Subject: Design of a dual-station label applying and pressing machine

We build special assembly machines to order, about 40 a year of this kind, each for one electronics plant. We need an enclosed machine with two stations that peels printed labels off their liner, places them on small parts and presses them down. Done by hand, labels sit crooked and their edges lift.

The parts are 55 x 39 mm in plan with 5 mm corners and up to 12 mm thick; allow for 0.5 kg at each station. Labels measure 38 mm across the liner and 30 mm along it. The liner is 50 mm wide, in rolls of 170 mm on a 76 mm core, 51 mm long. One person must be able to change a roll without tools.

Each label must lie within 0.3 mm of its place, then be pressed with at least 140 N for at least half a second. A pair of parts, one per station, may take 10 s of machine time, not counting the operator's hands.

One operator loads both stations, standing or perched on a stool, and should not reach further than 400 mm from the front edge. Leave foot room 200 mm deep and 800 mm wide. Guarding must meet ISO 13855. A part under pressure must stay pressed while the other station is loaded.

The plants are clean and at room temperature. They offer 220 V single phase from a 16 A IEC 60309 connector, and air at 0.6 MPa in 8 mm tube. The floor space is 1.7 m wide and 1.75 m deep, floor fixings included. The machine is rolled in through a gate 1.4 m wide and 2.5 m high, and may weigh 800 kg. Setters must see and reach the mechanism from the left, right and back.

Our shop does sheet metal, welding and milling. We won't buy moulds or press tools, and our two fitters have no time to match parts to each other at assembly.

Regards

---

**What the brief fixes**

- Force: 140 N. A 20 mm air cylinder at 0.5 MPa gives π/4 x 20² x 0.5 = 157 N.
- Time: 10 s for two labels, each fetched, checked, placed and pressed.
- Reach: the part is loaded near the front, but placing needs room behind. So the part must travel.
- Guarding: the hand approaches at 2,000 mm/s, so each 10 ms of stopping time costs 20 mm of distance.

**Moving two parts past one head**

| Choice | Alternative | Why it loses |
|---|---|---|
| Two independent shuttles | Dial with two nests, about 500 mm across | Both nests move together, so the dial waits while a press holds |
| One X-Z-R head for both lanes | A head and feeder per lane | By estimate one head serves both in time; two double the threading and setting |
| Separate presses | Pressing with the head | Two holds of 0.5 s go onto the head's time, and 140 N acts 200 mm in front of its beam |
| 20 mm steel table | 30 mm steel | Adds 1.2 x 1.4 x 0.01 x 7,850 = 132 kg; the upper mass estimate is already 760 kg |

The nest loads at 250 mm behind the table's front edge, is pressed at 356 and receives its label at 680. Placing travel is thus 430 mm. X runs from the feeder at -385 to the right lane at +123, or 508 mm, inside a 600 mm stroke. Z has 100 mm and uses 87 at nest level.

**Keeping hands out without a door**

A sliding door would make the operator wait at every load. A light curtain in the mouth's plane, y = 277, would be crossed by the nest at its loading place. I put an upright curtain at y = 43. The recess behind it is open upward for 234 mm, so a second, level curtain closes it from there to the mouth's upper edge.

With 14 mm resolution and 60 ms to stop, ISO 13855 asks 2,000 x 0.06 = 120 mm. The shuttle's shroud stays 143 mm behind the upright beams, but the bends of the lanes' cable chains come to 31 mm on the left and 46 mm on the right, at up to 250 mm/s. A fixed sheet cover therefore encloses both bends as far as 170 - 43 = 127 mm behind the beams. The raised press tool is 125 mm from the level field, which allows 62 ms, or 2,000 x 0.062 = 124 mm. The shuttles use only the rear 500 of their 600 mm stroke to keep this distance. Their front bumpers stand on 100 mm spacers, so a runaway shuttle meets them 5 mm past that stroke, with its shroud still 138 mm behind the beams.

A broken beam brakes the axes and holds them under power. Check valves keep the press force, and vacuum stays on. Emergency stops and hood door switches cut drive power and vent the air supply; the check valves still trap air in the press cylinders. Each check valve therefore has a push-button vent, to free a caught finger and to empty the cylinder before work on it; a raised tool must be propped first. The upper button, which frees the finger, is 430 mm behind the table's front edge, or 430 + 110 = 540 mm behind the ledge's, and 122 mm above the mouth's upper edge. The operator's other hand must go in through the mouth and up, so the upper buttons must move to within 400 mm and be tried there with small operators.

**One screw module, four times**

Both shuttles, X and Z share one section: an extruded channel 98 mm wide, two 15 mm rails and a 16 mm ball screw, driven directly by a 60 mm servo. That makes 160 like carriages a year. Leads of 10, 20 and 5 mm give 500, 1,000 and 250 mm/s at 3,000 rpm. Effective masses below include screw and rotor, and are estimates.

| Axis | Needed | Available |
|---|---|---|
| Shuttle | 29 kg x 12.5 m/s² = 363 N; safe stop 29 x 20 = 580 N | 718 N rated, 2,154 N peak |
| X | 18 kg x 6.3 m/s² = 113 N; safe stop 18 x 40 = 720 N | 359 N rated, 1,077 N peak |
| Z, braked | 102 kg x 4.8 m/s² + 25 N weight = 515 N | 723 N rated |
| R | 5 x 10⁻⁵ kg m² x 126 rad/s² = 0.006 N m | 0.3 N m |
| Label feed | 20 N assumed on the liner x 16 mm + 0.08 N m for the waste reel's clutch = 0.40 N m | 1.6 N m |

The X beam is a 60 x 100 x 8 aluminium tube on supports 880 mm apart. A 12 kg carriage bends it by 118 x 880³ / (48 x 69,000 x 2.83 x 10⁶) = 0.009 mm.

**Picking up and placing the label**

Fifteen 1.5 mm holes at 0.6 bar of vacuum hold the label with 26.5 mm² x 0.06 MPa = 1.6 N. The platen is sprung by 6 mm to take up differences in part height. One camera looks up at the label and one looks down at the part. The slot that turns the platen has 0.06 mm of play at 15 mm radius, which is 0.10 mm at the label's corner, 24 mm out.

**Peeling**

The liner turns sharply round a hardened, polished nose of 0.5 mm radius, and the label runs straight on. A sprung roller pinches the liner on the capstan: 55 N of spring x 22/50 = 24 N. Pulling the assumed 20 N by the pinch alone would ask a friction of about 20/24 = 0.8 on the capstan, so the grip must be tested. Smooth steel on paper gives about 0.3, too little even with the liner's short wrap, so the capstan is a 26 mm steel core with a 3 mm rubber face, glued on and ground to 32 mm. A cam knob lifts that roller about 4 mm for threading. Reels are held by thumb nuts, and a wire clasp releases the waste coil.

**Limiting the columns' lean**

The pad acts 114 mm in front of the bridge's face, or 106.5 mm from the columns' middle. With both presses down, each column takes 157 x 0.1065 = 16.7 N m. An 80 x 15 column alone would see only 6 MPa, but would lean 0.34 mm over its 250 mm below the bridge. A 35 mm deep gusset raises its second moment at the root from 22,500 to about 260,000 mm⁴, if the screws hold the two as one. Only two M5 screws tie them, up to 160 mm, so the remaining lean must be worked out.

**Pieces and processes at 40 a year**

| Family | Material | Process and what it asks |
|---|---|---|
| Frame | S235 tube, 3 mm wall (door jambs 2 mm) | Sawn, welded; table pads faced together after welding |
| Table | S235, 20 mm | Laser cut, ground both sides; all holes from above or below |
| Skins, doors, panels, chain cover | DC01, 1.5 to 2 mm | Laser, brake, powder coat; flanged pans have relieved corners |
| Windows | Polycarbonate, 5 mm | Routed; clamped on sponge seal |
| Module bases | 6063 | Extruded, then seats milled; about 105 m a year from one die |
| Carriages, end blocks, press bodies | 6061 | Milled from three or four sides |
| Nests | 6061, phenolic laminate, acetal | Milled layers (the acetal shim is laser cut); the acetal top is kind to the part |
| Feeder shafts, capstan | Stainless 303, the capstan faced with rubber | Turned; the rubber is glued on and ground |
| Bumper spacers | S235 | Turned |
| Gears | 6061 wheel, C45 pinion | Turned and hobbed |
| Peel blade | Stainless 420 | Laser cut, hardened, ground, polished |

Bought parts include the guides, screws, motors, cylinders, optics, curtains, castors and controls.

**Cables**

Each lane's chain carries one 4 mm hose. The X chain carries a 6 mm encoder cable that asks 10 x 6 = 60 mm of bend, so that chain has R75. Leads from above the table reach the cabinet through bushed 44 mm ports.

**Assembly and service**

Frame, feet, wired backplate and cabinet doors come first, then the table. Shuttles, their chain cover, feeder, gantry and bridge follow, then the hood as one unit, its doors, the panels and the ledge. Modules, pedestals, columns and feeder each sit on two dowels, one in a hole and one in a slot with 1.5 mm of freedom either way. Nothing is reamed at assembly. Six windowed hood doors open the left, right and back.

**Check against the brief**

| Target | Verdict |
|---|---|
| 40 a year, no moulds or press tools, no matching | Matching met by dowels and a set of drilling jigs. Open: one extrusion die is needed, which the buyer must allow, or the bases are milled from bar; turning, hobbing, grinding and hardening go outside the shop |
| Part 55 x 39 x 12 mm, 0.5 kg a station | Met: pocket 56 x 40; 3 mm clear where the part passes under the bridge; 0.5 kg takes 10 of the shuttle's 2,154 N at a safe stop |
| Given labels and roll | Sizes met, the feed's grip on the capstan's rubber to be tested; the waste reel takes a whole roll's liner if that is at most 0.57 of the web's thickness, and otherwise is emptied midway |
| Roll change without tools | Met: thumb nuts, cam knob, clasp and doors work by hand |
| Label within 0.3 mm | To be tested; before that, the cameras' and axes' errors must be added to the platen's 0.10 mm |
| 140 N for 0.5 s | Time met: at least 0.8 s. Force to be measured: 157 N less about a tenth in the seals is 141 N; nearly 0.6 MPa, or 188 N, can be set |
| 10 s a pair | To be tested: moves and one press hold total 8.6 s; three more camera stops of 0.3 s make 9.5 s; four vacuum switchings must fit into the rest |
| Reach 400 mm | Met for loading: 360 mm, at 964 mm above the floor for standing; perching is to be tried. Missed at the upper vent buttons, which only free a caught finger: 540 mm; they must move, say to the fascia at 277 + 110 = 387 mm, and be tried there |
| Foot room 200 x 800 mm | Met: 250 x 920 mm |
| ISO 13855 | To be tested: the distances are 125 mm at the press tool, 127 mm at the chain cover's open end and 143 mm at the shrouds, so it holds if the stop takes no more than 62 ms, and if the hood doors' run-down ends in time or they are locked |
| Pressed part stays pressed | The check valves trap the air; whether leakage leaves 140 N over a loading must be tested |
| 220 V, 16 A; air at 0.6 MPa | Air met: presses run at 0.5 MPa. Current not shown: 3,000/220 = 13.6 A holds at a power factor of 1; 16 A asks at least 0.86, so the drives' factor must be worked in |
| Floor 1.7 x 1.75 m | Met: 1.50 x 1.55 m over anchors and mains inlet |
| Gate 1.4 x 2.5 m | Met: 1.21 x 2.21 m with anchors off |
| 800 kg | Not shown: 660 kg by estimate, at most about 760, only 5% under the limit; all parts' weights must be summed before release; to be weighed. Two castors could carry 800 kg, at 500 kg each |
| Seen and reached from three sides | Met: two windowed doors in 977 x 1,032 mm on each |

Trade-offs, accepted only with the changes and checks they name:

- Both curtains cover both lanes, so a hand at one pauses the other's axes. Only pressing overlaps with loading.
- The shuttles give up the front 100 mm of their modules' stroke. As the safety distance hangs on it, the bumpers on their spacers bar it, besides sensor and drive.
- Hood doors are held by magnets, not locked. The run-down after opening one must be measured. Unless it ends before a hand can arrive, the doors must get locks that open only at standstill.
- The X chain bracket is placed by its two screws alone.
- Screw heads bear directly on the acetal nest plates and need a retightening check. The 33 mm² under an M5 head yields near 2,100 N, so a lower preload must be set or steel sleeves added.

**Open points**

These points and the open verdicts, tests and calculations above hold up the release:

- The reach to the upper vent buttons, tried with one hand under the press, and the buttons' move within 400 mm, which isn't in the model yet.
- Any door locks that the run-down measurement calls for. The model that follows doesn't have them.

design.py (build123d, millimetres) builds the pieces and their assembly, and ends with product, the parts list, where each made piece names the folder of its shop programs. Its other words: bodies: what moves as one, the first standing still; joins: how the copies of a body hold; joints: a tree, each at 0 in the pose drawn; stops: copies that meet at the end of a range; couples: gears, screws, belts and cables; followers: pushed along until they touch; springs: their two ends; cables: drawn only; order: each copy with the way it comes from, and how far; show: about six seconds of the product at work; slings: cloth or cord fast to two bodies; carries: the load of its use; yearly: how many are made in a year; spec: the ratings, loads, sizes and flows of such a product; drives: what moves each axis; tools: tool points with their payload. Part 1 of 6:

FILE: design.py
"""Dual-station label applying and pressing machine: two shuttles, two presses, an X-Z-R placing head and a peeling feeder in a closed hood."""

import contextlib
import functools
import itertools
import math

from build123d import *


# ================================================================ Sizes
# Body: x from the middle, y from the table's front edge, z from the floor
HALF, DEPTH = 600, 1400
FRAME_Z0, FRAME_Z1, TABLE_Z, ROOF_Z = 155, 680, 715, 1915
TABLE_T, PAD_T, PLATE_T = 20, 15, 20
GRIND_STOCK, SEAT_STOCK, WELD_STOCK = 0.25, 0.5, 1  # on faces that are ground flat, milled flat, or faced after welding
EDGE_BREAK = 0.3  # on the cut edges of skins, panels, doors and table that a hand meets; cut by the programs
TUBE, TUBE_NARROW, TUBE_WALL = 60, 50, 3
SKIN, PANEL_T = 1.5, 2  # sheet, bent on an inside radius of its thickness
INNER = HALF - TUBE
POST_Y = (TUBE_NARROW / 2, DEPTH / 2, DEPTH - TUBE_NARROW / 2)
BAY = (DEPTH - 3 * TUBE_NARROW) / 2
BAY_Y = (TUBE_NARROW + BAY / 2, DEPTH - TUBE_NARROW - BAY / 2)
BAY_Z0, BAY_Z1 = FRAME_Z0 + TUBE, FRAME_Z1 - TUBE
BAY_Z, BAY_H = (BAY_Z0 + BAY_Z1) / 2, BAY_Z1 - BAY_Z0
RECESS_Y, FRONT_OPENING, FRONT_TOP = 140, 880, 560
CASTOR_PAD, CASTOR_HOLES, CASTOR_H = 110, 84, FRAME_Z0 - PLATE_T
CASTOR_Y = (CASTOR_PAD / 2, 665, DEPTH - CASTOR_PAD / 2)
FOOT_PAD, FOOT_AT = 60, ((510, 220), (380, 645), (380, 1320))
ANCHOR_W, ANCHOR_PITCH, ANCHOR_STUD, ANCHOR_ROWS, ANCHOR_SHIFT = 125, 60, 33, (68, 113), (0, 180)
TAB, TAB_T, TAB_INSET = 35, 5, 20
FOOT_GUSSET, FOOT_GUSSET_PITCH = (56, 32, 6), 50
CEILING_SCREWS = [(x, FRONT_TOP + 14) for x in (-390, -130, 130, 390)]

# Doors
DOOR_GAP, DOOR_DEPTH, PIVOT_IN, CATCH_PITCH, CATCH_IN = 3, 20, 9, 44, 28
PIVOT_HOLE, RIVET_HEAD, JAMB, DOOR_SWING, STRAP_AT, STRAP_IN, STRAP_T, STRIKE_T = 7, 1, 30, 100, 155, (10.5, 32), 1, 3
FAN_HOLES, GRILLE_RINGS, GRILLE_SLOT = 82.5, (15, 22, 29, 36, 43), 4  # 92 mm fan
LATCH, LATCH_IN, LATCH_PITCH = (37, 96), 56, 106
MULLION, LOCK_BARREL, CAM_REACH, LOCK_TURN = (40, 5), 16, 50, 90
FRONT_FAN_Z = 380
WINDOW, WINDOW_R, GLAZING, PANE_T = (326, 767), 40, 12, 5
GLAZING_SQUEEZE, CLAMP_BAR, CLAMP_X, CLAMP_HOLES = 3, (25, 3, 766), 176.5, ((174, 371), (181, 125))
STIFFENER, STIFFENER_X = (30, 15), 37
HANDLE, HANDLE_CUT, HANDLE_IN, HANDLE_PITCH = (58, 124), (42, 100), 40, 113

# Service panel, from its middle: x toward the front, z up
ISOLATOR_AT, ISOLATOR_BOX = (-217, 60), (92, 94, 45)
AIR_AT, AIR_BOX = (51, -1), (272, 217, 55)
FILTER_AT, FILTER_HOLES = (-217, 157), (106, 57)

# Ledge: its outline (y, z) and the start buttons' spacing
LEDGE = ((0, 716), (-28, 716), (-110, 627), (-110, 587))
LEDGE_SCREWS, START_PITCH, INLAY_W, INLAY_T = (-450, -150, 150, 450), 328, 62, 1
BUTTON_HOLE = 22.3  # IEC 60947-5-1

# Hood: heights from the table top
HOOD_H, CHEEK_W, FASCIA_Y, ROOF_R = ROOF_Z - TABLE_Z, 80, 277, 40
UPPER_CHEEK = ((207, HOOD_H, 35), (207, 1089), (243, 1009), (243, 667), (207, 603), (207, 495))
LOWER_CHEEK = ((48, 492), (0, 435), (0, 0))
SEAM_Y = 267
HOOD_TUBE, HOOD_WALL, SILL_H, LINTEL_H = 40, 2, 60, 1092
HOOD_OPENING, HOOD_DOOR_Y = 977, 833.5
HOOD_X = HALF - SKIN - HOOD_TUBE / 2
HOOD_Y0, HOOD_Y1 = FASCIA_Y + SKIN, DEPTH - SKIN
HOOD_SCREWS_Y, HOOD_SCREWS_X = (420, 950, 1250), (-300, 300)
MOUTH, MOUTH_R = (934, 488), 35
SCREEN, SCREEN_GLASS, SCREEN_CUT, SCREEN_HOLES, SCREEN_H = (488, 385), (386, 284), (440, 340), (464, 362), 864
STRIP, STRIP_T, STRIP_H, STRIP_HOLES = (656, 54), 3, 571, 614
NAMEPLATE, NAMEPLATE_T, NAMEPLATE_AT = (194, 40), 1, (-393, 1154)
BUTTON_X, BUTTON_H, BUTTON_PITCH = 440, 979, 110
TOWER_AT, TOWER_PCD, LAMP_Y, LAMP_PITCH, WASHER_T = (492, 502), 50, 843, 548, 0.8
# Two light curtains shut the recess before the mouth: one upright at its front, one level from there to the mouth's upper edge
CURTAIN_Y, CURTAIN_WINDOW, CURTAIN_WINDOW_H = 43, (22, 384), 210
CURTAIN, CURTAIN_H, TOP_CURTAIN, TOP_CURTAIN_H = (28, 460), 235, (15, 230), 479  # wide, long; height of the middle
TOP_CURTAIN_Y = FASCIA_Y - TOP_CURTAIN[1] / 2
CURTAIN_DEPTH, CURTAIN_LUG, CURTAIN_LUG_T, CURTAIN_LUG_IN = 30, 16, 8, 40
SLIT_W, SLIT_END, SLIT_PLAY = 8, 2, 0.6  # in the cheek liner, for each curtain's lens strip

# Screw modules: u across, v along from the base's end, w up from its underside. Inside
MODULE_W, MODULE_H, MODULE_WALL, MODULE_SIDE, MODULE_FLOOR = 98, 66, 6, 40, 10
LONG_STROKE, SHORT_STROKE, MODULE_DEAD, CARRIAGE_START = 600, 100, 180, 66
SCREW_W, RAIL_U, RAIL_PITCH, BLOCK_V, BLOCK_HOLES, BLOCK_TOP = 40, 25, 60, 20.5, 26, 34
WING_U, WING_V, WING_TOP, NOSE_V = 63, 41, 72, 81
WING_SCREWS, WING_DOWELS = (114, 60), (114, 0)
END_T, HOUSING_L, RETAINER_T, SERVO_PCD, NUT_PCD = 16, 74, 4, 70, 38
END_SCREWS_M3, END_SCREWS_M4, RETAINER_HOLES, BUMPER_AT = (46, 33), (38, 5), (32, 26), (33, 48)
RAIL_W, MOUNT_U, END_DOWELS, BUMPER_D, BUMPER_GAP = 15, 12.5, (44, 5), 16, 5
COVER_PITCH, SENSOR_RAIL, SENSOR_PITCH, FLAG_V, FLAG_L, FLAG_PITCH = 70, (8, 12), 19, -28, 22, 12

# Lanes and fixtures: heights from the table top
LANE_X, LANE_Y0, NEST_Y = (-167, 123), 74, (386, 356)
# The shuttles work over the rear 500 of their modules' stroke. That keeps the shrouds 143 behind the curtain's beams. The chains' bends come to 31, under a fixed cover;
# ISO 13855 asks 120 for a 14 mm curtain and a stop within 0.06 s (curtain 0.01, safety controller and drive 0.025, braking 0.025)
LANE_STROKE = 500
LANE_START = CARRIAGE_START + LONG_STROKE - LANE_STROKE
SHROUD_W, SHROUD_D, SHROUD_H, SHROUD_CHAMFER, SHROUD_BROW, SHROUD_SKIRT = 196, 108, (195, 219), 35, 15, 42
SADDLE_T, SADDLE_SCREW_V, RISER_U, RISER_H, RISER_PITCH = 10, 25, 18, 108, 44
NEST, NEST_SCREWS, NEST_LAYERS, POCKET = (89, 74), (68, 54), (15, 16, 15, 4, 9), (56, 40, 2)
POCKET_R, POCKET_LEAD, FINGER_NOTCH = 4.5, 1.5, (25, 20, 5)  # notch: from the middle, wide, deep
NEST_H = WING_TOP + SADDLE_T + RISER_H + sum(NEST_LAYERS)
CHAIN_U, CHAIN_SECTION, CHAIN_H, CHAIN_BEND_Y, CHAIN_FIXED_Y, CHAIN_END_V, CHAIN_TAB = 120, (32, 20), 105, 200, 400, -44, 12
TRAY_L, TRAY_W = 330, 41
CHAIN_COVER, CHAIN_COVER_Y = (100, 115, 15), (62, 170)  # wide, high, each foot; front and open rear end

# Bridge and presses: v from the bridge's face, w from the slide's lower end
BRIDGE_X, BRIDGE_Y, BRIDGE_Z, BRIDGE_T = sum(LANE_X) / 2, 470, (977, 1200), 15
COLUMN_U, COLUMN_W, COLUMN_FOOT_T, GUSSET = 438, 80, 12, (35, 330, 12)
COLUMN_SCREWS = ((-27, 1035), (27, 1035), (-27, 1140), (27, 1140))
PRESS_Y, PRESS_Z, PRESS_STROKE = 356, 979, 75
CYLINDER_NOSE, CYLINDER_ROD, DAMPER_STROKE = 20, 44, 5  # ISO 6432, bore 20: nose and rod end from the shoulder
PRESS_W, PRESS_D, PRESS_L, SLIDER_W, ROD_V = 68, 32, 190, 122, -24
PRESS_MOUNT, PRESS_RAIL_HOLES = ((-23, 35), (23, 35), (-23, 155), (23, 155)), (30, 70, 110, 150)
TOOL_W, TOOL_Z, TOOL_FRONT, TOOL_BLOCK_H, PRESS_PAD_T = 87, 88, -147, 30, 3

# Gantry and placing head
PEDESTAL_X, PEDESTAL_Y, PEDESTAL_H, PEDESTAL_BAR = (-520, 360), (530, 910), 497, 12
BEAM, BEAM_WALL = (60, 100), 8
BEAM_Y, BEAM_Z = PEDESTAL_Y[1] - BEAM[0] / 2, TABLE_Z + PEDESTAL_H + BEAM[1] / 2
X_START, FEEDER_X, HEAD_X = -400, -385, BRIDGE_X
ADAPTER_T, HEAD_PLATE_T, R_OFFSET, Z_MODULE_Z = 12, 10, 34, 1036
PLACE_Y = BEAM_Y - 2 * WING_TOP - ADAPTER_T - HEAD_PLATE_T - R_OFFSET
SHELF_DROP, PLATEN, PLATEN_LAYERS, PLATEN_SCREWS, GUIDE_PITCH, PICKUP_TRAVEL = 90, (48, 36), (8, 8, 5), (39, 27), 30, 6
DOWN_CAMERA_U, UP_CAMERA_X = 76, -308
X_CHAIN_R = 75  # on its middle line
X_CHAIN_H = 2 * X_CHAIN_R + CHAIN_SECTION[1]

# Feeder: s back from the peel edge, h from the table top. Sizes
PEEL_Y, WEB_W, WEB_OFFSET, FEEDER_T = PLACE_Y + 20, 50, 40, 15
GEAR_MODULE, PINION_TEETH, WHEEL_TEETH, GEAR_FACE = 1, 25, 75, 10
CAPSTAN_AT, CAPSTAN_D, ROLLER_D, ARM_L, ARM_TAIL = (160, 120), 32, 24, 50, 25
SUPPLY_AT, WASTE_AT, DRAG_S, GAP_SENSOR_S = (540, 175), (350, 160), 112, 230
CORE_D, ROLL_D, WASTE_D, LINER_T, PULLEY_D = 76, 170, 40, 0.2, 30
IDLER_AT, IDLER_D, GUIDE_GAP, BELT_D, BELT_L, CLASP_WIRE = (280, 245), 20, WEB_W + 0.5, 3, 450, 2
RELEASE_D, RELEASE_THROW, RELEASE_FLAT = 24, 1.5, 0.3

# Cabinet
BACKPLATE_Y, BACKPLATE_HALF, BACKPLATE_SCREWS = DEPTH / 2 - TUBE_NARROW / 2 - PANEL_T, 500, (-440, 0, 440)
FLOOR_Z = BAY_Z0 + PANEL_T
DIN_Z, DIN_X, DIN_L = (335, 490), -210, 560
SERVO_DRIVE_X, STEPPER_DRIVE_X, DRIVE_Z = (230, 290, 350, 410), (110, 160), 420
BOARD, BOARD_CORNER, BOARD_HOLES, BOARD_AT, BOARD_T = (100, 80), 3, (90, 70), (0, 420), 1.6
HEADERS = {"inputs": (-40, 0), "outputs": (40, 0), "supply": (-20, -32), "brake": (20, 32)}
COMPUTER_AT, COMPUTER_HOLES, VALVES_AT = (250, 950), (220, 120), (470, 720)
TABLE_PORTS = {"lanes": (-22, 470), "motors": (-22, 1130), "chain": (-250, 985), "feeder": (-312, 765), "gantry": (450, 1010), "right cheek": (516, 306), "left cheek": (-516, 306)}
PORT_D = 44

# Materials and finishes
STEEL, SHEET, ALU, PROFILE, ALU_SHEET = "mild steel S235", "steel DC01", "aluminium 6061-T6", "aluminium 6063-T6", "aluminium 5052-H32"
STAINLESS, ACETAL, LAMINATE = "stainless steel 304", "acetal (POM)", "phenolic laminate"
WHITE, LILAC, AMBER, OCHRE, OLIVE = "#d5dfe6 paint", "#9fa8dc paint", "#b9822a paint", "#9c7a2a paint", "#6c6e1e paint"
ORANGE, GREEN, SILVER, GREY, BLACK = "#cc8c2e paint", "#2c9434 paint", "aluminium", "#8f94a3 paint", "black plastic"

# ================================================================ Features
X, Y, Z = Vector(1, 0, 0), Vector(0, 1, 0), Vector(0, 0, 1)
CUT = Mode.SUBTRACT
SIDES = (-1, 1)
PITCH = {3: 0.5, 4: 0.7, 5: 0.8, 6: 1, 8: 1.25, 10: 1.5, 12: 1.75, 20: 2.5}
CLEARANCE = {3: 3.4, 4: 4.5, 5: 5.5, 6: 6.6, 8: 9, 10: 11}
COUNTERBORE = {3: 6.5, 4: 8, 5: 9.5, 6: 11, 8: 14}


def about(size, middle=0):
    return middle - size / 2, middle + size / 2


def grid(width, height, middle=(0, 0)):
    """The corners of a rectangular pattern; a size of 0 leaves a pair."""
    return sorted({(u, v) for u in about(width, middle[0]) for v in about(height, middle[1])})


def ring(pcd, count, start=0, middle=(0, 0)):
    angles = [math.radians(start + 360 * k / count) for k in range(count)]
    return [(middle[0] + pcd / 2 * math.cos(a), middle[1] + pcd / 2 * math.sin(a)) for a in angles]


def moved(points, x, y):
    return [(x + u, y + v) for u, v in points]


def spot(way, level, point):
    """A point of the plane across an axis. Its two numbers are (y, z) across X, (x, z) across Y and (x, y) across Z."""
    u, v = point[:2]
    return Vector(level, u, v) if way.X else Vector(u, level, v) if way.Y else Vector(u, v, level)


def facing(way, level, points):
    """Places on the face at that level, their z pointing out of it along way."""
    return [Location(Plane(spot(way, level, p), Y if way.X else X, way)) for p in points]


def plane(axis, level):
    return Plane.YZ.offset(level) if axis.X else Plane.XZ.offset(-level) if axis.Y else Plane.XY.offset(level)


def block(x, y, z, mode=Mode.ADD):
    with Locations((sum(x) / 2, sum(y) / 2, sum(z) / 2)):
        Box(abs(x[1] - x[0]), abs(y[1] - y[0]), abs(z[1] - z[0]), mode=mode)


def rod(axis, d, span, points=((0, 0),), mode=Mode.ADD):
    with Locations(*facing(axis, sum(span) / 2, points)):
        Cylinder(d / 2, abs(span[1] - span[0]), mode=mode)


def slab(axis, size, span, middle=(0, 0), r=0, mode=Mode.ADD):
    """A rectangle with rounded corners, extruded over span."""
    with BuildSketch(plane(axis, min(span))) as section:
        with Locations(middle):
            RectangleRounded(*size, r) if r else Rectangle(*size)
    extrude(section.sketch, abs(span[1] - span[0]), dir=axis, mode=mode)


def hexagon(axis, flats, span, middle=(0, 0), mode=Mode.ADD):
    with BuildSketch(plane(axis, min(span))) as section:
        with Locations(middle):
            RegularPolygon(flats / 2, 6, major_radius=False)
    extrude(section.sketch, abs(span[1] - span[0]), dir=axis, mode=mode)


def outline(on, corners):
    """A polygon; a corner's third number is its radius."""
    with BuildSketch(on) as section:
        Polygon(*[c[:2] for c in corners], align=None)
        for corner in corners:
            if len(corner) > 2:
                fillet(section.vertices().sort_by_distance((*corner[:2], 0))[0], corner[2])
    return section.sketch


def prism(axis, corners, span, mode=Mode.ADD):
    extrude(outline(plane(axis, min(span)), corners), abs(span[1] - span[0]), dir=axis, mode=mode)


def turned(profile, mode=Mode.ADD):
    """A profile of (diameter, z), revolved about z."""
    revolve(outline(Plane.XZ, [(p[0] / 2, *p[1:]) for p in profile]), Axis.Z, mode=mode)


def tube(axis, size, length, wall=TUBE_WALL):
    """Rectangular hollow section about the origin."""
    slab(axis, size, about(length), r=wall + 1)
    slab(axis, (size[0] - 2 * wall, size[1] - 2 * wall), about(length), r=1, mode=CUT)


def folded(axis, line, span, t=SKIN):
    """Bent sheet, lying to the left of the line. A corner's third number is a rolled outside radius."""
    points = [Vector(*p[:2]) for p in line]
    ways = [(b - a).normalized() for a, b in zip(points, points[1:])]
    near, far = [], []
    for corner, point, before, after in zip(line, points, [ways[0], *ways], [*ways, ways[-1]]):
        back = point + Z.cross(before + after) * (t / (1 + before.dot(after)))
        turn, outside = before.cross(after).Z, corner[2] if len(corner) > 2 else 2 * t
        radii = ((), ()) if abs(turn) < 1e-6 else ((outside,), (outside - t,)) if turn > 0 else ((outside - t,), (outside,))
        near.append((point.X, point.Y, *radii[0]))
        far.append((back.X, back.Y, *radii[1]))
    prism(axis, near + far[::-1], span)


def pan(x, z, depth, t=SKIN):
    """A sheet on y = 0 with four flanges toward +y and relieved corners."""
    relief = 2 * t + 0.5
    folded(Z, [(x[0], depth), (x[0], 0), (x[1], 0), (x[1], depth)], (z[0] + relief, z[1] - relief), t)
    folded(X, [(depth, z[1]), (0, z[1]), (0, z[0]), (depth, z[0])], (x[0] + relief, x[1] - relief), t)


def holes(d, way, level, points, depth):
    """Holes into the face at that level, which looks along way."""
    with Locations(*facing(way, level, points)):
        Cylinder(d / 2, depth, align=(Align.CENTER, Align.CENTER, Align.MAX), mode=CUT)


def tapped(m, way, level, points, depth):
    """Blind threads, drilled three pitches deeper."""
    holes(m, way, level, points, depth)
    holes(m - PITCH[m], way, level, points, depth + 3 * PITCH[m])


def counterbored(m, way, level, points, through, sunk=None):
    holes(CLEARANCE[m], way, level, points, through)
    holes(COUNTERBORE[m], way, level, points, sunk or m + 0.5)


def countersunk(d, way, level, points):
    with Locations(*facing(way, level, points)):
        Cone(0, d / 2, d / 2, align=(Align.CENTER, Align.CENTER, Align.MAX), mode=CUT)


def slot(d, length, span, middle, turn=0):
    """Along x, or turned about z; length is between the centres of its ends."""
    with BuildSketch(plane(Z, min(span))) as section:
        with Locations(middle):
            SlotCenterToCenter(length, d, rotation=turn)
    extrude(section.sketch, abs(span[1] - span[0]), dir=Z, mode=CUT)


def seat(d, way, level, points, depth):
    """A fitting bore with a lead-in of 0.5."""
    holes(d, way, level, points, depth)
    with Locations(*facing(way, level, points)):
        Cone(d / 2, d / 2 + 0.5, 0.5, align=(Align.CENTER, Align.CENTER, Align.MAX), mode=CUT)


# ================================================================ Parts list and assembly plan
PIECES, SHAPES, AT, BODIES, STEPS = {}, {}, {}, {"frame": []}, [[]]
JOINS, JOINTS, STOPS, COUPLES, FOLLOWERS, DRIVES, SLINGS, SPRINGS = [], [], [], [], [], [], [], []
HERE, TABLE = Location(), ["Table-1"]


def listed(name, entry):
    def register(make):
        PIECES[name], SHAPES[name], AT[name] = entry, functools.cache(make), []
        return SHAPES[name]
    return register


def made(name, material, finish, **more):
    return listed(name, {"folder": name.lower().replace(" ", "_"), "material": material, "finish": finish, **more})


def bought(name, sold_as, finish, grams, **more):
    return listed(name, {"bought": sold_as, "finish": finish, "grams": grams, **more})


def thread(d, way, level, points, length, male=False, pitch=None):
    """Threads that start on a face and run in against way."""
    return [{"male": male, "d": d, "pitch": pitch or PITCH[d], "from": list(spot(way, level, p)), "to": list(spot(way, level, p) - way * length)} for p in points]


def carried(at, point):
    return (at * Pos(Vector(point))).position


def aimed(at, way):
    return carried(at, way) - at.position


def numbers(vector):
    return [round(c, 4) for c in vector]


def copies(name, places, body="frame"):
    """Enters copies of a piece and gives their names."""
    places = [places] if isinstance(places, Location) else list(places)
    names = [f"{name}-{len(AT[name]) + k + 1}" for k in range(len(places))]
    AT[name] += places
    BODIES.setdefault(body, []).extend(names)
    return names


def step(names, way, travel=40, then=(), **more):
    """then: further straight moves on the way out."""
    course = {"path": [numbers(move) for move in (way * travel, *then)]} if then else {"from": numbers(way), "travel": travel}
    STEPS[-1].append({"put": list(names), **course, **more})
    return names


def put(name, places, way, body="frame", **more):
    return step(copies(name, places, body), way, **more)


def join(how, these, those):
    JOINS.extend([a, b, how] for a in these for b in those)
    return these


@contextlib.contextmanager
def group(name, way, **more):
    """What is put inside is built aside, and goes in as one."""
    STEPS.append([])
    yield
    steps = STEPS.pop()
    STEPS[-1].append({"group": name, "steps": steps})
    step(["@" + name], way, **more)


def joint(name, kind, on, moves, at, point, axis, **more):
    JOINTS.append({"name": name, "type": kind, "on": on, "moves": moves, "at": numbers(carried(at, point)), "axis": numbers(aimed(at, axis)), **more})


# ================================================================ Standard parts
# Set screws, shoulder screws and the screws on moving slides are fitted with medium thread locker
CAP, BUTTON, FLAT, SET = "ISO4762", "ISO7380", "ISO10642", "ISO4026"
SCREW_NAMES = {CAP: "Cap screw", BUTTON: "Button screw", FLAT: "Countersunk screw", SET: "Set screw"}
CAP_HEADS = {3: (5.5, 2.5), 4: (7, 3), 5: (8.5, 4), 6: (10, 5), 8: (13, 6), 10: (16, 8)}  # head, key
BUTTON_HEADS = {3: 5.7, 4: 7.6, 5: 9.5, 6: 10.5}
LOCK_NUT, DOWEL_FIT, DOWEL_SLOT = "ISO10511", 6.02, (3, 8)  # slot: between the centres of its ends, deep
RIVET_NUTS, CLINCH_HOLE = {4: (6, 11), 5: (7, 12), 6: (9, 15)}, 5.4  # hole, length
NUTS = {("ISO4032", 3): (5.5, 2.4), (LOCK_NUT, 4): (7, 5), ("ISO4035", 8): (13, 4), ("ISO4032", 20): (30, 18)}  # flats, height


def make_screw(kind, d, length):
    head, key = CAP_HEADS[d]
    shank = [(0, -length), (0.8 * d, -length), (d, -length + 0.1 * d)]
    top = {CAP: d, BUTTON: 0.55 * d}.get(kind, 0)
    with BuildPart() as screw:
        if kind == CAP:
            turned([*shank, (d, 0), (head, 0), (head, 0.9 * d), (0.9 * head, top), (0, top)])
        elif kind == BUTTON:
            turned([*shank, (d, 0), (BUTTON_HEADS[d], 0), (BUTTON_HEADS[d], 0.2 * d), (0.8 * d, top), (0, top)])
        elif kind == FLAT:
            turned([*shank, (d, -0.62 * d), (2.24 * d, 0), (0, 0)])
        else:
            turned([*shank, (d, 0), (0, 0)])
        hexagon(Z, key if kind == CAP else d / 2, (top - 0.4 * d, top), mode=CUT)
    return screw.part


def make_nut(kind, d):
    flats, height = NUTS[kind, d]
    with BuildPart() as nut:
        hexagon(Z, flats, (0, height))
        holes(d, Z, height, [(0, 0)], height)
    return nut.part


def make_dowel(d, length):
    with BuildPart() as dowel:
        turned([(0, 0), (0.8 * d, 0), (d, 0.1 * d), (d, length - 0.1 * d), (0.8 * d, length), (0, length)])
    return dowel.part


def make_bush(bore, outside, width):
    with BuildPart() as bush:
        rod(Z, outside, (0, width))
        holes(bore, Z, width, [(0, 0)], width)
    return bush.part


def make_shoulder_screw(d, length, m, thread_length):
    """The origin is the shoulder that bears on the work. The shank is f9."""
    with BuildPart() as screw:
        turned([(0, -thread_length), (m - 1, -thread_length), (m, 0.5 - thread_length), (m, 0), (d - 0.04, 0), (d - 0.04, length), (d + 4, length), (d + 4, length + 4.5), (0, length + 4.5)])
        hexagon(Z, d / 2, (length + 2, length + 4.5), mode=CUT)
    return screw.part


def standard(name, entry, make, *sizes):
    if name not in PIECES:
        listed(name, entry)(functools.partial(make, *sizes))
    return name


def screws(kind, d, length, way, level, points, at=HERE, body="frame", **more):
    """Drives screws into the face at that level of a part that lies at at."""
    name = standard(f"{SCREW_NAMES[kind]} M{d}x{length}", {"bought": f"{kind} M{d}x{length}"}, make_screw, kind, d, length)
    return put(name, [at * p for p in facing(way, level, points)], aimed(at, way), body, **{"travel": length + 2, **more})


def nuts(kind, d, way, level, points, at=HERE, body="frame", **more):
    name = standard(f"Nut M{d}", {"bought": f"{kind} M{d}"}, make_nut, kind, d)
    return put(name, [at * p for p in facing(way, level, points)], aimed(at, way), body, **more)


def rivet_nuts(m, way, level, points, into, at=HERE, **more):
    """Threads in a tube's wall. Their sunk heads and the bulges behind the wall are left out"""
    hole, length = RIVET_NUTS[m]
    entry = {"bought": f"flush blind rivet nut M{m}", "finish": "zinc steel", "grams": m - 2.5, "threads": thread(m, Z, length - 4, [(0, 0)], length - 4)}
    name = standard(f"Flush rivet nut M{m}", entry, make_bush, m, hole, length)
    return join("crimp", put(name, [at * p for p in facing(way, level - length * sum(way), points)], aimed(at, way), **{"travel": length + 2, **more}), into)


@listed("Clinch nut", {"bought": "CLINCH M4"})
def make_clinch_nut():
    with BuildPart() as nut:
        turned([(4, -0.9), (CLINCH_HOLE, -0.9), (CLINCH_HOLE, 0), (7.9, 0), (7.9, 2), (4, 2)])
    return nut.part


STUD_FLANGE, LUG_END = 0.8, (17, 0, 2.9)


@bought("Weld stud", "weld stud M4 x 10 with a 10 mm flange", "steel", 1, material=STEEL, threads=thread(4, Z, 10, [(0, 0)], 10 - STUD_FLANGE, male=True))
def make_weld_stud():
    with BuildPart() as stud:
        turned([(0, 0), (10, 0), (10, STUD_FLANGE), (4, STUD_FLANGE), (4, 10), (0, 10)])
    return stud.part


@bought("Earth lug", "ring terminal M4 for 2.5 mm2", "#c8c020 plastic", 1)
def make_earth_lug():
    with BuildPart() as lug:
        rod(Z, 8, (0, 1))
        block((0, 8), about(4), (0, 1))
        block((7, LUG_END[0]), about(5), (0, 5))
        holes(4.3, Z, 1, [(0, 0)], 1)
    return lug.part


@bought("Toothed washer", "serrated lock washer DIN 6798 A M4", "zinc steel", 0.2)
def make_toothed_washer():
    return make_bush(4.3, 8, 0.5)


LUGS = {}


def weld_stud(at, on, body="frame"):
    join("weld", put("Weld stud", at, aimed(at, Z), body, travel=12), on)


def fit_earth_lug(name, at, on=(), body="frame"):
    """On a stud welded to on, or else under a screw. The coat is masked there."""
    seat_at, up = at * Pos(0, 0, STUD_FLANGE * bool(on)), aimed(at, Z)
    LUGS[name] = carried(at, LUG_END)
    if on:
        weld_stud(at, on, body)
    put("Earth lug", seat_at, up, body, travel=12)
    put("Toothed washer", seat_at * Pos(0, 0, 1), up, body, travel=12)
    if on:
        nuts(LOCK_NUT, 4, Z, 1.5, [(0, 0)], seat_at, body, travel=12)
    else:
        screws(BUTTON, 4, 8, Z, 1.5, [(0, 0)], at)


def dowels(d, length, way, level, points, into, at=HERE, body="frame"):
    """Presses dowels in until their inner ends are at that level."""
    name = standard(f"Dowel {d}x{length}", {"bought": f"ISO2338 {d}x{length}"}, make_dowel, d, length)
    return join("press", put(name, [at * p for p in facing(way, level, points)], aimed(at, way), body), into)


def locating_dowels(way, level, points, into, at=HERE, body="frame"):
    """They stand 7 out of the face at that level, for holes of DOWEL_FIT."""
    return dowels(6, 16, way, level - 9 * sum(way), points, into, at, body)


def dowel_slot(level, first, second):
    """In an underside at that level, for the second of two dowels. It points at the first, so it clocks the piece and takes up the scatter of their distance."""
    length, depth = DOWEL_SLOT
    slot(DOWEL_FIT, length, (level, level + depth), second, math.degrees(math.atan2(second[1] - first[1], second[0] - first[0])))


def shoulder_screws(d, length, m, thread_length, way, level, points, at=HERE, body="frame", **more):
    entry = {"bought": f"shoulder screw {d} x {length}, M{m}", "finish": "steel", "threads": thread(m, Z, 0, [(0, 0)], thread_length, male=True)}
    name = standard(f"Shoulder screw {d}x{length}", entry, make_shoulder_screw, d, length, m, thread_length)
    return put(name, [at * p for p in facing(way, level, points)], aimed(at, way), body, travel=length + thread_length + 2, **more)


BEARING_FLANGE = (18, 1.1)
BEARINGS = {"688": ("flanged ball bearing F688ZZ 8x16x5", 8, 10.6, 16, 5, BEARING_FLANGE), "6000": ("BEARING 6000", 10, 15.1, 26, 8, None),
            "7001": ("angular contact ball bearing 7001 12x28x8", 12, 17.1, 28, 8, None)}


def make_outer_ring(bore, outside, width, flange):
    with BuildPart() as outer:
        rod(Z, outside, (0, width))
        if flange:
            rod(Z, flange[0], (width - flange[1], width))
        holes(bore, Z, width, [(0, 0)], width)
    return outer.part


def bearing(size, place, way, fixed, turning):
    """Puts a bearing as its two rings and gives (outer, inner)."""
    sold_as, bore, race, outside, width, flange = BEARINGS[size]
    outer = standard(f"Bearing {size} outer ring", {"bought": sold_as, "finish": "steel"}, make_outer_ring, race + 0.2, outside, width, flange)
    inner = standard(f"Bearing {size} inner ring", {"bought": sold_as, "finish": "steel"}, make_bush, bore, race, width)
    rings = copies(outer, place, fixed), copies(inner, place, turning)
    step(rings[0] + rings[1], way)
    return rings


# ================================================================ Welded frame
PIVOT_SPAN = BAY - 2 * (DOOR_GAP + PIVOT_IN)
FRONT_PIVOTS = grid(FRONT_OPENING - 2 * (DOOR_GAP + PIVOT_IN), 0, (0, PIVOT_IN - TUBE_NARROW / 2))
CROSS = (TUBE_NARROW, TUBE)
TABLE_SCREWS = [(s * (HALF - TUBE / 2), y) for s in SIDES for y in (TUBE / 2, DEPTH / 2, DEPTH - TUBE / 2)] + [(0, DEPTH / 2)]
BACKPLATE_TOP_Z = BAY_Z1 + TUBE / 2


@made("Frame post", STEEL, LILAC)
def make_frame_post():
    with BuildPart() as post:
        tube(Z, (TUBE, TUBE_NARROW), FRAME_Z1 - FRAME_Z0)
    return post.part


@made("Lower side rail", STEEL, LILAC)
def make_lower_side_rail():
    with BuildPart() as rail:
        tube(Y, (TUBE, TUBE), BAY)
        holes(PIVOT_HOLE, Z, TUBE / 2, grid(0, PIVOT_SPAN, (TUBE / 2 - PIVOT_IN, 0)), TUBE_WALL)
        holes(RIVET_NUTS[6][0], -Z, -TUBE / 2, sorted({(0, s * y) for s in SIDES for shift in ANCHOR_SHIFT for y in about(ANCHOR_PITCH, shift)}), TUBE_WALL)
    return rail.part


@made("Upper side rail", STEEL, LILAC)
def make_upper_side_rail():
    with BuildPart() as rail:
        tube(Y, (TUBE, TUBE), BAY)
        holes(PIVOT_HOLE, -Z, -TUBE / 2, grid(0, PIVOT_SPAN, (TUBE / 2 - PIVOT_IN, 0)), TUBE_WALL)
    return rail.part


@made("Rear rail", STEEL, LILAC)
def make_rear_rail():
    with BuildPart() as rail:
        tube(X, CROSS, 2 * INNER)
    return rail.part


@made("Lower middle rail", STEEL, LILAC)
def make_lower_middle_rail():
    with BuildPart() as rail:
        tube(X, CROSS, 2 * INNER)
        holes(RIVET_NUTS[5][0], Z, TUBE / 2, [(x, 0) for x in BACKPLATE_SCREWS], TUBE_WALL)
    return rail.part


@made("Upper middle rail", STEEL, LILAC)
def make_upper_middle_rail():
    with BuildPart() as rail:
        tube(X, CROSS, 2 * INNER)
        holes(RIVET_NUTS[5][0], -Y, -TUBE_NARROW / 2, [(x, 0) for x in BACKPLATE_SCREWS], TUBE_WALL)
    return rail.part


@made("Ledge rail", STEEL, LILAC)
def make_ledge_rail():
    with BuildPart() as rail:
        tube(X, CROSS, 2 * INNER)
        holes(RIVET_NUTS[6][0], -Z, -TUBE / 2, [(x, 0) for x in LEDGE_SCREWS], TUBE_WALL)
    return rail.part


@made("Recess rail", STEEL, LILAC)
def make_recess_rail():
    with BuildPart() as rail:
        tube(X, CROSS, 2 * INNER)
        holes(PIVOT_HOLE, Z, TUBE / 2, FRONT_PIVOTS, TUBE_WALL)
    return rail.part


@made("Recess header", STEEL, LILAC)
def make_recess_header():
    with BuildPart() as rail:
        tube(X, CROSS, 2 * INNER + TUBE)
        holes(PIVOT_HOLE, -Z, -TUBE / 2, FRONT_PIVOTS, TUBE_WALL)
        holes(RIVET_NUTS[4][0], -Y, -TUBE_NARROW / 2, moved(CEILING_SCREWS, 0, -FRONT_TOP - TUBE / 2), TUBE_WALL)
    return rail.part


@made("Door jamb", STEEL, LILAC)
def make_door_jamb():
    with BuildPart() as jamb:
        tube(Z, (JAMB, JAMB), FRONT_TOP - BAY_Z0, HOOD_WALL)
    return jamb.part


@made("Toe tube", STEEL, LILAC)
def make_toe_tube():
    with BuildPart() as toe:
        tube(Y, CROSS, RECESS_Y - TUBE_WALL)
    return toe.part


@made("Toe cap", STEEL, LILAC)
def make_toe_cap():
    with BuildPart() as cap:
        slab(Y, CROSS, (0, TUBE_WALL), r=TUBE_WALL + 1)
    return cap.part


@made("Corner pad", STEEL, LILAC)
def make_corner_pad():
    with BuildPart() as pad:
        slab(Z, (TUBE, TUBE), (0, PAD_T), r=2)
        holes(10, Z, PAD_T, [(0, 0)], PAD_T)
    return pad.part


@made("Middle pad", STEEL, LILAC)
def make_middle_pad():
    with BuildPart() as pad:
        slab(Z, (TUBE, 90), (0, PAD_T), r=2)
        holes(10, Z, PAD_T, [(0, 0)], PAD_T)
    return pad.part


@made("Castor pad", STEEL, WHITE)
def make_castor_pad():
    with BuildPart() as pad:
        slab(Z, (CASTOR_PAD, CASTOR_PAD), (0, PLATE_T), r=2)
        holes(8, -Z, 0, grid(CASTOR_HOLES, CASTOR_HOLES), PLATE_T)
    return pad.part


@made("Foot pad", STEEL, LILAC)
def make_foot_pad():
    with BuildPart() as pad:
        slab(Z, (FOOT_PAD, FOOT_PAD), (0, PLATE_T), r=2)
        holes(20, -Z, 0, [(0, 0)], PLATE_T)
    return pad.part


@made("Foot gusset", STEEL, LILAC)
def make_foot_gusset():
    """Two of them take a foot's moment from its pad to the top of the rail."""
    reach, height, t = FOOT_GUSSET
    with BuildPart() as gusset:
        prism(X, [(0, 0), (0, height), (-t, height), (-reach, t), (-reach, 0)], about(t))
    return gusset.part


def mullion(height):
    """Both leaves of a cabinet door close on it, and their locks' cams turn behind it."""
    with BuildPart() as bar:
        block(about(MULLION[0]), (DOOR_DEPTH, DOOR_DEPTH + MULLION[1]), about(height))
    return bar.part


@made("Side mullion", STEEL, LILAC)
def make_side_mullion():
    return mullion(BAY_H)


@made("Front mullion", STEEL, LILAC)
def make_front_mullion():
    return mullion(FRONT_TOP - BAY_Z0)


@made("Panel tab", STEEL, LILAC)
def make_panel_tab():
    with BuildPart() as tab:
        slab(Y, (TAB, TAB), (0, TAB_T), (TAB / 2 - TAB_INSET,) * 2, r=2)
        holes(5, -Y, 0, [(0, 0)], TAB_T)
    return tab.part


@made("Recess liner", SHEET, OCHRE)
def make_recess_liner():
    with BuildPart() as liner:
        folded(Z, [(FRONT_OPENING / 2 - INNER, -SKIN), (-SKIN, -SKIN), (-SKIN, TUBE_NARROW - 8 - RECESS_Y)], about(BAY_H))
    return liner.part


@made("Cabinet floor", SHEET, LILAC)
def make_cabinet_floor():
    with BuildPart() as floor:
        block(about(2 * INNER - 4), (RECESS_Y + 38, DEPTH - TAB), (0, PANEL_T))
        holes(CLEARANCE[5], Z, PANEL_T, [(x, DEPTH / 2) for x in BACKPLATE_SCREWS], PANEL_T)
        holes(CLINCH_HOLE, Z, PANEL_T, FLOOR_NUTS, PANEL_T)
    return floor.part


def wall(turn, x, y, z):
    """The middle of an opening: x to the right as seen from outside, y inward."""
    return Pos(x, y, z) * Rot(0, 0, turn)


SERVICE_WALL, REAR_WALL = wall(-90, -HALF, BAY_Y[1], BAY_Z), wall(180, 0, DEPTH, BAY_Z)
SERVICE_SCREWS = grid(BAY - 2 * TAB_INSET, BAY_H - 2 * TAB_INSET) + [(0, BAY_H / 2 - TAB_INSET)]
REAR_SCREWS = grid(2 * INNER - 2 * TAB_INSET, BAY_H - 2 * TAB_INSET)
CABINET_WALLS = {"front": wall(0, 0, RECESS_Y, (BAY_Z0 + FRONT_TOP) / 2), "left": wall(-90, -HALF, BAY_Y[0], BAY_Z),
                 "right front": wall(90, HALF, BAY_Y[0], BAY_Z), "right rear": wall(90, HALF, BAY_Y[1], BAY_Z)}
DOOR_RAILS, MULLIONS = {}, {}  # below and above each pair of doors, and behind it

def build_frame():
    low, high, side_x = FRAME_Z0 + TUBE / 2, FRAME_Z1 - TUBE / 2, HALF - TUBE / 2
    recess_y, posts, lower, upper = RECESS_Y + TUBE_NARROW / 2, {}, {}, {}

    def side_frame(s):
        for k, y in enumerate(POST_Y):
            if k:
                lower[s, k - 1] = join("weld", put("Lower side rail", Pos(s * side_x, BAY_Y[k - 1], low) * Rot(0, 0, 90 - 90 * s), Y), posts[s, k - 1])
                upper[s, k - 1] = join("weld", put("Upper side rail", Pos(s * side_x, BAY_Y[k - 1], high) * Rot(0, 0, 90 - 90 * s), Y), posts[s, k - 1])
            posts[s, k] = put("Frame post", Pos(s * side_x, y, (FRAME_Z0 + FRAME_Z1) / 2), Y)
            if k:
                join("weld", posts[s, k], lower[s, k - 1] + upper[s, k - 1])

    def cross_rail(name, k, z):
        return join("weld", put(name, Pos(0, POST_Y[k], z), Z), posts[-1, k] + posts[1, k])

    side_frame(-1)
    with group("right side frame", X):
        side_frame(1)
    recess = join("weld", put("Recess rail", Pos(0, recess_y, low), Z), lower[-1, 0] + lower[1, 0])
    middle, rear = cross_rail("Lower middle rail", 1, low), cross_rail("Rear rail", 2, low)
    for ((x, y), rail), s in itertools.product(zip(FOOT_AT, (recess, middle, rear)), SIDES):
        at = Pos(s * x, y, FRAME_Z0 + TUBE_WALL + 1)
        pad = join("weld", put("Foot pad", at, -Z), rail)
        if rail is recess:  # in the corner between two rails
            join("weld", pad, lower[s, 0])
        else:
            join("weld", put("Foot gusset", [at * Pos(u, FOOT_PAD / 2, PLATE_T) for u in about(FOOT_GUSSET_PITCH)], -Y), pad + rail)
    rivet_nuts(5, Z, BAY_Z0, [(x, DEPTH / 2) for x in BACKPLATE_SCREWS], middle)
    floor = join("weld", put("Cabinet floor", Pos(0, 0, BAY_Z0), Z), recess + middle + rear)
    join("press", put("Clinch nut", facing(-Z, BAY_Z0, FLOOR_NUTS), -Z), floor)
    fit_earth_lug("frame", Pos(*FRAME_EARTH_AT, FLOOR_Z) * Rot(0, 0, 90))
    rivet_nuts(6, -Z, BAY_Z1, [(x, TUBE_NARROW / 2) for x in LEDGE_SCREWS], cross_rail("Ledge rail", 0, high))
    top_middle, top_rear = cross_rail("Upper middle rail", 1, high), cross_rail("Rear rail", 2, high)
    header = join("weld", put("Recess header", Pos(0, recess_y, FRONT_TOP + TUBE / 2), X), upper[-1, 0] + upper[1, 0])
    for s in SIDES:
        toe_x = s * (INNER - TUBE_NARROW / 2)
        toe = join("weld", put("Toe tube", Pos(toe_x, (RECESS_Y + TUBE_WALL) / 2, low), -Y), recess + lower[s, 0])
        join("weld", put("Toe cap", Pos(toe_x, 0, low), -Y), toe)
        jamb = join("weld", put("Door jamb", Pos(s * (FRONT_OPENING + JAMB) / 2, RECESS_Y + JAMB / 2, (BAY_Z0 + FRONT_TOP) / 2), -Y), recess + header)
        join("weld", put("Recess liner", Pos(s * INNER, RECESS_Y, BAY_Z) * Rot(0, 90 - 90 * s, 0), -s * X), header + jamb + posts[s, 0])
        for k, y in enumerate(CASTOR_Y):
            join("weld", put("Castor pad", Pos(s * (HALF - CASTOR_PAD / 2), y, CASTOR_H), -Z), posts[s, k])
    for (x, y), under in zip(TABLE_SCREWS, [*(posts[s, k] for s in SIDES for k in range(3)), top_middle]):
        join("weld", put("Middle pad" if y == DEPTH / 2 else "Corner pad", Pos(x, y, FRAME_Z1), Z), under)
    for at, points, rails in ((SERVICE_WALL, SERVICE_SCREWS, (lower[-1, 1], upper[-1, 1])), (REAR_WALL, REAR_SCREWS, (rear, top_rear))):
        for x, z in points:
            turn = {(False, False): 0, (False, True): 90, (True, True): 180, (True, False): -90}[x > 0, z > 0]
            join("weld", put("Panel tab", at * Pos(x, PANEL_T, z) * Rot(0, turn, 0), aimed(at, -Y)), rails[z > 0])
    rivet_nuts(5, -Y, BACKPLATE_Y + PANEL_T, [(x, BACKPLATE_TOP_Z) for x in BACKPLATE_SCREWS], top_middle, travel=40, then=[100 * Z])
    for s, (k, shift) in itertools.product(SIDES, enumerate(ANCHOR_SHIFT)):
        rivet_nuts(6, -Z, FRAME_Z0, grid(0, ANCHOR_PITCH, (s * side_x, BAY_Y[k] + shift)), lower[s, k])
    DOOR_RAILS["front"] = recess, header
    for name, bay in (("left", (-1, 0)), ("right front", (1, 0)), ("right rear", (1, 1))):
        DOOR_RAILS[name] = lower[bay], upper[bay]
    for name, at in CABINET_WALLS.items():
        below, above = DOOR_RAILS[name]
        MULLIONS[name] = join("weld", put("Front mullion" if name == "front" else "Side mullion", at, aimed(at, -Y)), below + above)
    rivet_nuts(4, -Y, RECESS_Y, CEILING_SCREWS, header)


# ================================================================ Castors, feet and floor anchors
CASTOR = "levelling castor 75 mm wheel, 500 kg, plate 105"
WHEEL_AT = (76, 41)


@bought("Castor frame", CASTOR, "#22cc2a paint", 1500)
def make_castor_frame():
    with BuildPart() as frame:
        slab(Z, (105, 105), (CASTOR_H - 6, CASTOR_H), r=8)
        holes(CLEARANCE[8], Z, CASTOR_H, grid(CASTOR_HOLES, CASTOR_HOLES), 6)
        turned([(0, 40), (100, 40, 4), (100, 112, 6), (66, 112), (80, CASTOR_H - 6), (0, CASTOR_H - 6)])
        prism(Y, [(30, 118), (78, 118, 12), (100, 50, 20), (90, 26, 14), (60, 26, 14), (44, 44), (30, 44)], about(58))
        block(about(70), about(110), (82, 106), CUT)
        holes(66, Z, 106, [(0, 0)], 70)
        rod(Y, 82, about(36), [WHEEL_AT], CUT)
        rod(Y, 10, about(58), [WHEEL_AT], CUT)
    return frame.part


@bought("Castor wheel", CASTOR, "#c4262c plastic", 300)
def make_castor_wheel():
    with BuildPart() as wheel:
        rod(Y, 75, about(32), [WHEEL_AT])
        fillet(wheel.edges().filter_by(GeomType.CIRCLE), 4)
        rod(Y, 10, about(56), [WHEEL_AT])
    return wheel.part


@bought("Castor rest", CASTOR, "#1c24d8 plastic", 350, threads=thread(20, Z, 106, [(0, 0)], 26, male=True))
def make_castor_rest():
    with BuildPart() as rest:
        turned([(0, 0), (70, 0, 4), (77, 40), (66, 40), (66, 80), (20, 80), (20, 106), (0, 106)])
    return rest.part


@bought("Castor thumbwheel", CASTOR, "#a9b4b0 plastic", 100, threads=thread(20, Z, 106, [(0, 0)], 16))
def make_castor_thumbwheel():
    with BuildPart() as wheel:
        rod(Z, 30, (90, 106))
        rod(Z, 62, (90, 104))
        rod(Z, 9, (90, 104), ring(62, 10), CUT)
        holes(20, Z, 106, [(0, 0)], 16)
    return wheel.part


@bought("Levelling foot", "levelling foot 100 mm, M20 x 160", AMBER, 1200, threads=thread(20, Z, 205, [(0, 0)], 145, male=True))
def make_levelling_foot():
    with BuildPart() as foot:
        turned([(0, 0), (98, 0, 2), (100, 28, 4), (72, 44, 4), (34, 46), (30, 56), (20, 58), (20, 205), (0, 205)])
    return foot.part


@made("Anchor arm", STEEL, "#72c8cc paint")
def make_anchor_arm():
    with BuildPart() as arm:
        slab(Z, (160, ANCHOR_W), (0, PLATE_T), (-53, 0), r=4)
        holes(20, Z, PLATE_T, grid(0, 2 * ANCHOR_STUD), PLATE_T)
        holes(CLEARANCE[6], Z, PLATE_T, [p for row in ANCHOR_ROWS for p in grid(0, ANCHOR_PITCH, (-row, 0))], PLATE_T)
    return arm.part


@made("Anchor shoe", STEEL, WHITE)
def make_anchor_shoe():
    with BuildPart() as shoe:
        slab(Z, (123, ANCHOR_W), (0, PLATE_T), (27, 0), r=4)
        holes(20, Z, PLATE_T, grid(0, 2 * ANCHOR_STUD), PLATE_T)
        holes(18, Z, PLATE_T, grid(0, 2 * ANCHOR_STUD, (62, 0)), PLATE_T)  # for M16 floor bolts
    return shoe.part


@listed("Anchor stud", {"bought": "ROD M20x210"})
def make_anchor_stud():
    with BuildPart() as stud:
        rod(Z, 20, (-210, 0))
    return stud.part


def build_feet():
    for s in SIDES:
        for k, y in enumerate(CASTOR_Y):
            at = Pos(s * (HALF - CASTOR_PAD / 2), y, 0) * Rot(0, 0, 0 if s < 0 else 180 if k else -90)
            castor = step([c for name in ("Castor frame", "Castor wheel", "Castor rest", "Castor thumbwheel") for c in copies(name, at)], -Z)
            join("press", castor[1:2], castor[:1])
            screws(CAP, 8, 20, -Z, CASTOR_H - 6, grid(CASTOR_HOLES, CASTOR_HOLES), at)
        for k, (x, y) in enumerate(FOOT_AT):
            with group(f"foot {3 * (s > 0) + k + 1}", -Z):
                put("Levelling foot", Pos(s * x, y, 0), Z)
                nuts("ISO4032", 20, Z, FRAME_Z0 + TUBE_WALL + 1 - 18, [(s * x, y)])
        row = ANCHOR_ROWS[s > 0]
        for y, shift in zip(BAY_Y, ANCHOR_SHIFT):
            at = Pos(s * (HALF - TUBE / 2 + row), y + shift, 0) * Rot(0, 0, 90 - 90 * s)
            put("Anchor arm", at * Pos(0, 0, CASTOR_H), -Z)
            screws(CAP, 6, 35, -Z, CASTOR_H, grid(0, ANCHOR_PITCH, (-row, 0)), at)
            put("Anchor shoe", at, s * X)
            put("Anchor stud", [at * p for p in facing(Z, 213, grid(0, 2 * ANCHOR_STUD))], Z)


# ================================================================ Doors
def leaf(opening, height):
    """Width and height of one of a pair of doors."""
    return (opening - 3 * DOOR_GAP) / 2, height - 2 * DOOR_GAP


SIDE_LEAF, FRONT_LEAF, HOOD_LEAF = leaf(BAY, BAY_H), leaf(FRONT_OPENING, FRONT_TOP - BAY_Z0), leaf(HOOD_OPENING, LINTEL_H - SILL_H)
FRONT_FAN_DROP = FRONT_FAN_Z - (BAY_Z0 + FRONT_TOP) / 2


def door_pan(width, height):
    """x from the hinged edge, y inward, z from the middle."""
    pan((0, width), about(height), DOOR_DEPTH)
    for s in SIDES:
        holes(6.2, s * Z, s * height / 2, [(PIVOT_IN, PIVOT_IN)], SKIN)


def cabinet_door(width, height, level):
    with BuildPart() as door:
        door_pan(width, height)
        with BuildSketch(Plane.XZ.shift_origin((width / 2, 0, level))) as grille:
            for radius in GRILLE_RINGS[::-1]:
                Circle(radius + GRILLE_SLOT / 2)
                Circle(radius - GRILLE_SLOT / 2, mode=CUT)
            Rectangle(100, 3, mode=CUT)
            Rectangle(3, 100, mode=CUT)
        extrude(grille.sketch, SKIN, dir=Y, mode=CUT)
        slab(Y, LATCH, (0, SKIN), (width - LATCH_IN, level), r=1, mode=CUT)
        holes(CLEARANCE[4], -Y, 0, grid(FAN_HOLES, FAN_HOLES, (width / 2, level)), SKIN)
        holes(CLEARANCE[3], -Y, 0, grid(0, LATCH_PITCH, (width - LATCH_IN, level)), SKIN)
    return door.part


@made("Side door", SHEET, "#b9bab4 paint")
def make_side_door():
    return cabinet_door(*SIDE_LEAF, 0)


@made("Left front door", SHEET, "#a4b0be paint")
def make_left_front_door():
    return cabinet_door(*FRONT_LEAF, FRONT_FAN_DROP)


@made("Right front door", SHEET, "#a4b0be paint")
def make_right_front_door():
    return cabinet_door(*FRONT_LEAF, -FRONT_FAN_DROP)


@made("Hood door", SHEET, WHITE)
def make_hood_door():
    width, height = HOOD_LEAF
    with BuildPart() as door:
        door_pan(width, height)
        slab(Y, WINDOW, (0, SKIN), (width / 2, 0), WINDOW_R, CUT)
        slab(Y, HANDLE_CUT, (0, SKIN), (width - HANDLE_IN, 0), 4, CUT)
        holes(CLEARANCE[3], -Y, 0, grid(0, HANDLE_PITCH, (width - HANDLE_IN, 0)), SKIN)
    return door.part


@bought("Glazing frame", "self-adhesive EPDM sponge strip 12 x 12, 2.2 m", "#5c6470 plastic", 50, material="foam")
def make_glazing_frame():
    with BuildPart() as frame:
        slab(Y, (WINDOW[0] + 2 * GLAZING, WINDOW[1] + 2 * GLAZING), (0, GLAZING), r=WINDOW_R + GLAZING)
        slab(Y, WINDOW, (0, GLAZING), r=WINDOW_R, mode=CUT)
    return frame.part


@made("Window pane", "PC", "#383c46 clear")
def make_window_pane():
    with BuildPart() as pane:
        slab(Y, (WINDOW[0] + 2 * GLAZING, WINDOW[1] + 2 * GLAZING), (0, PANE_T), r=WINDOW_R + GLAZING)
    return pane.part


CLAMP_LEVEL = SKIN + GLAZING - GLAZING_SQUEEZE + PANE_T
CLAMP_SCREWS = [(x, s * z) for x, z in CLAMP_HOLES for s in SIDES]


@bought("Weld bush", "tapped weld stud M4, 8 x 14, with a 10 mm flange", "steel", 4, material=STEEL, threads=thread(4, Z, CLAMP_LEVEL - SKIN, [(0, 0)], 10))
def make_weld_bush():
    with BuildPart() as bush:
        rod(Z, 10, (0, STUD_FLANGE))
        rod(Z, 8, (0, CLAMP_LEVEL - SKIN))
        holes(4, Z, CLAMP_LEVEL - SKIN, [(0, 0)], 10)
    return bush.part


@made("Glazing bar", STEEL, WHITE)
def make_glazing_bar():
    """Screwed down on four bushes, it presses a long edge of the pane on its seal. The end bushes stand round the pane's corners and keep it from sliding."""
    width, t, length = CLAMP_BAR
    with BuildPart() as bar:
        block(about(width, CLAMP_X), (0, t), about(length))
        holes(CLEARANCE[4], Y, t, CLAMP_SCREWS, t)
    return bar.part


@made("Door stiffener", STEEL, WHITE)
def make_door_stiffener():
    with BuildPart() as stiffener:
        tube(Z, STIFFENER, HOOD_LEAF[1] - 4 * SKIN, SKIN)
    return stiffener.part


@bought("Door handle", "die-cast zinc recessed pull 124 x 58", "#7f93a6 paint", 140, threads=thread(3, Y, 0, grid(0, HANDLE_PITCH), 4.5))
def make_door_handle():
    with BuildPart() as handle:
        slab(Y, HANDLE, (-5, 0), r=8)
        chamfer(handle.faces().sort_by(Axis.Y)[0].edges(), 2)
        slab(Y, (HANDLE_CUT[0] - 0.6, HANDLE_CUT[1] - 0.6), (0, 15), r=4)
        slab(Y, (HANDLE_CUT[0] - 6, HANDLE_CUT[1] - 6), (-5, 13), r=4, mode=CUT)
        holes(3, Y, 0, grid(0, HANDLE_PITCH), 4.5)
    return handle.part


LOCK = "flush cabinet lock 96 x 37, quarter turn by key, with cam"


@bought("Door latch", LOCK, BLACK, 90, threads=thread(3, -Y, SKIN, grid(0, LATCH_PITCH), 8))
def make_door_latch():
    with BuildPart() as latch:
        slab(Y, (LATCH[0] + 6, LATCH_PITCH + 12), (SKIN, SKIN + 8), r=3)
        slab(Y, (LATCH[0] - 0.6, LATCH[1] - 0.6), (0, 18), r=1)
        rod(Y, LOCK_BARREL + 6, (18, DOOR_DEPTH + MULLION[1]))
        slab(Y, (LATCH[0] - 10, LATCH[1] - 12), (0, 14), r=3, mode=CUT)
        rod(Y, LOCK_BARREL + 0.1, (14, DOOR_DEPTH + MULLION[1]), mode=CUT)
        holes(3, -Y, SKIN, grid(0, LATCH_PITCH), 8)
    return latch.part


@bought("Lock cam", LOCK, "blackened steel", 50)
def make_lock_cam():
    behind = DOOR_DEPTH + MULLION[1] + 0.05
    with BuildPart() as cam:
        rod(Y, LOCK_BARREL + 3, (6, 13.95))
        rod(Y, LOCK_BARREL, (6, behind))
        slab(Y, (CAM_REACH + 9, 18), (behind, behind + 3), ((CAM_REACH - 9) / 2, 0), 6)
        hexagon(Y, 10, (behind + 3, behind + 7))
        block(about(2), (6, 12), about(9), CUT)  # keyway
    return cam.part


FAN_THREADS = thread(4, -Y, 0, grid(FAN_HOLES, FAN_HOLES), 10)


@bought("Cabinet fan", "fan 92 x 25, 24 V 3 W, with filter mat", BLACK, 120, threads=FAN_THREADS)
def make_cabinet_fan():
    with BuildPart() as fan:
        slab(Y, (92, 92), (0, 25), r=4)
        holes(89, -Y, 0, [(0, 0)], 25)
        rod(Y, 36, (3, 25))
        block(about(90), (22, 25), about(4))
        block(about(4), (22, 25), about(90))
        with Locations(*[Rot(0, 360 * k / 7, 0) * Pos(29, 12, 0) * Rot(35, 0, 0) for k in range(7)]):
            Box(26, 1.5, 22)
        holes(4, -Y, 0, grid(FAN_HOLES, FAN_HOLES), 25)
    return fan.part


@bought("Exhaust filter", "exhaust filter 92 x 12", BLACK, 40, threads=FAN_THREADS)
def make_exhaust_filter():
    with BuildPart() as screen:
        slab(Y, (92, 92), (0, 12), r=4)
        holes(89, -Y, 0, [(0, 0)], 10)
        for z in range(-30, 31, 10):
            block(about(60), (10, 12), about(6, z), CUT)
        holes(4, -Y, 0, grid(FAN_HOLES, FAN_HOLES), 12)
    return screen.part


def catch():
    with BuildPart() as part:
        slab(Z, (64, 2 * (CATCH_IN - DOOR_DEPTH)), (0, 14), r=2)
        holes(CLEARANCE[4], Z, 14, grid(CATCH_PITCH, 0), 14)
    return part.part


@bought("Door catch", "double magnetic catch 64 mm, 40 N", BLACK, 35)
def make_door_catch():
    return catch()


@bought("Door switch", "double magnetic catch, 40 N, with two-channel inductive guard switches, 24 V", "#d8b820 plastic", 45)
def make_door_switch():
    return catch()
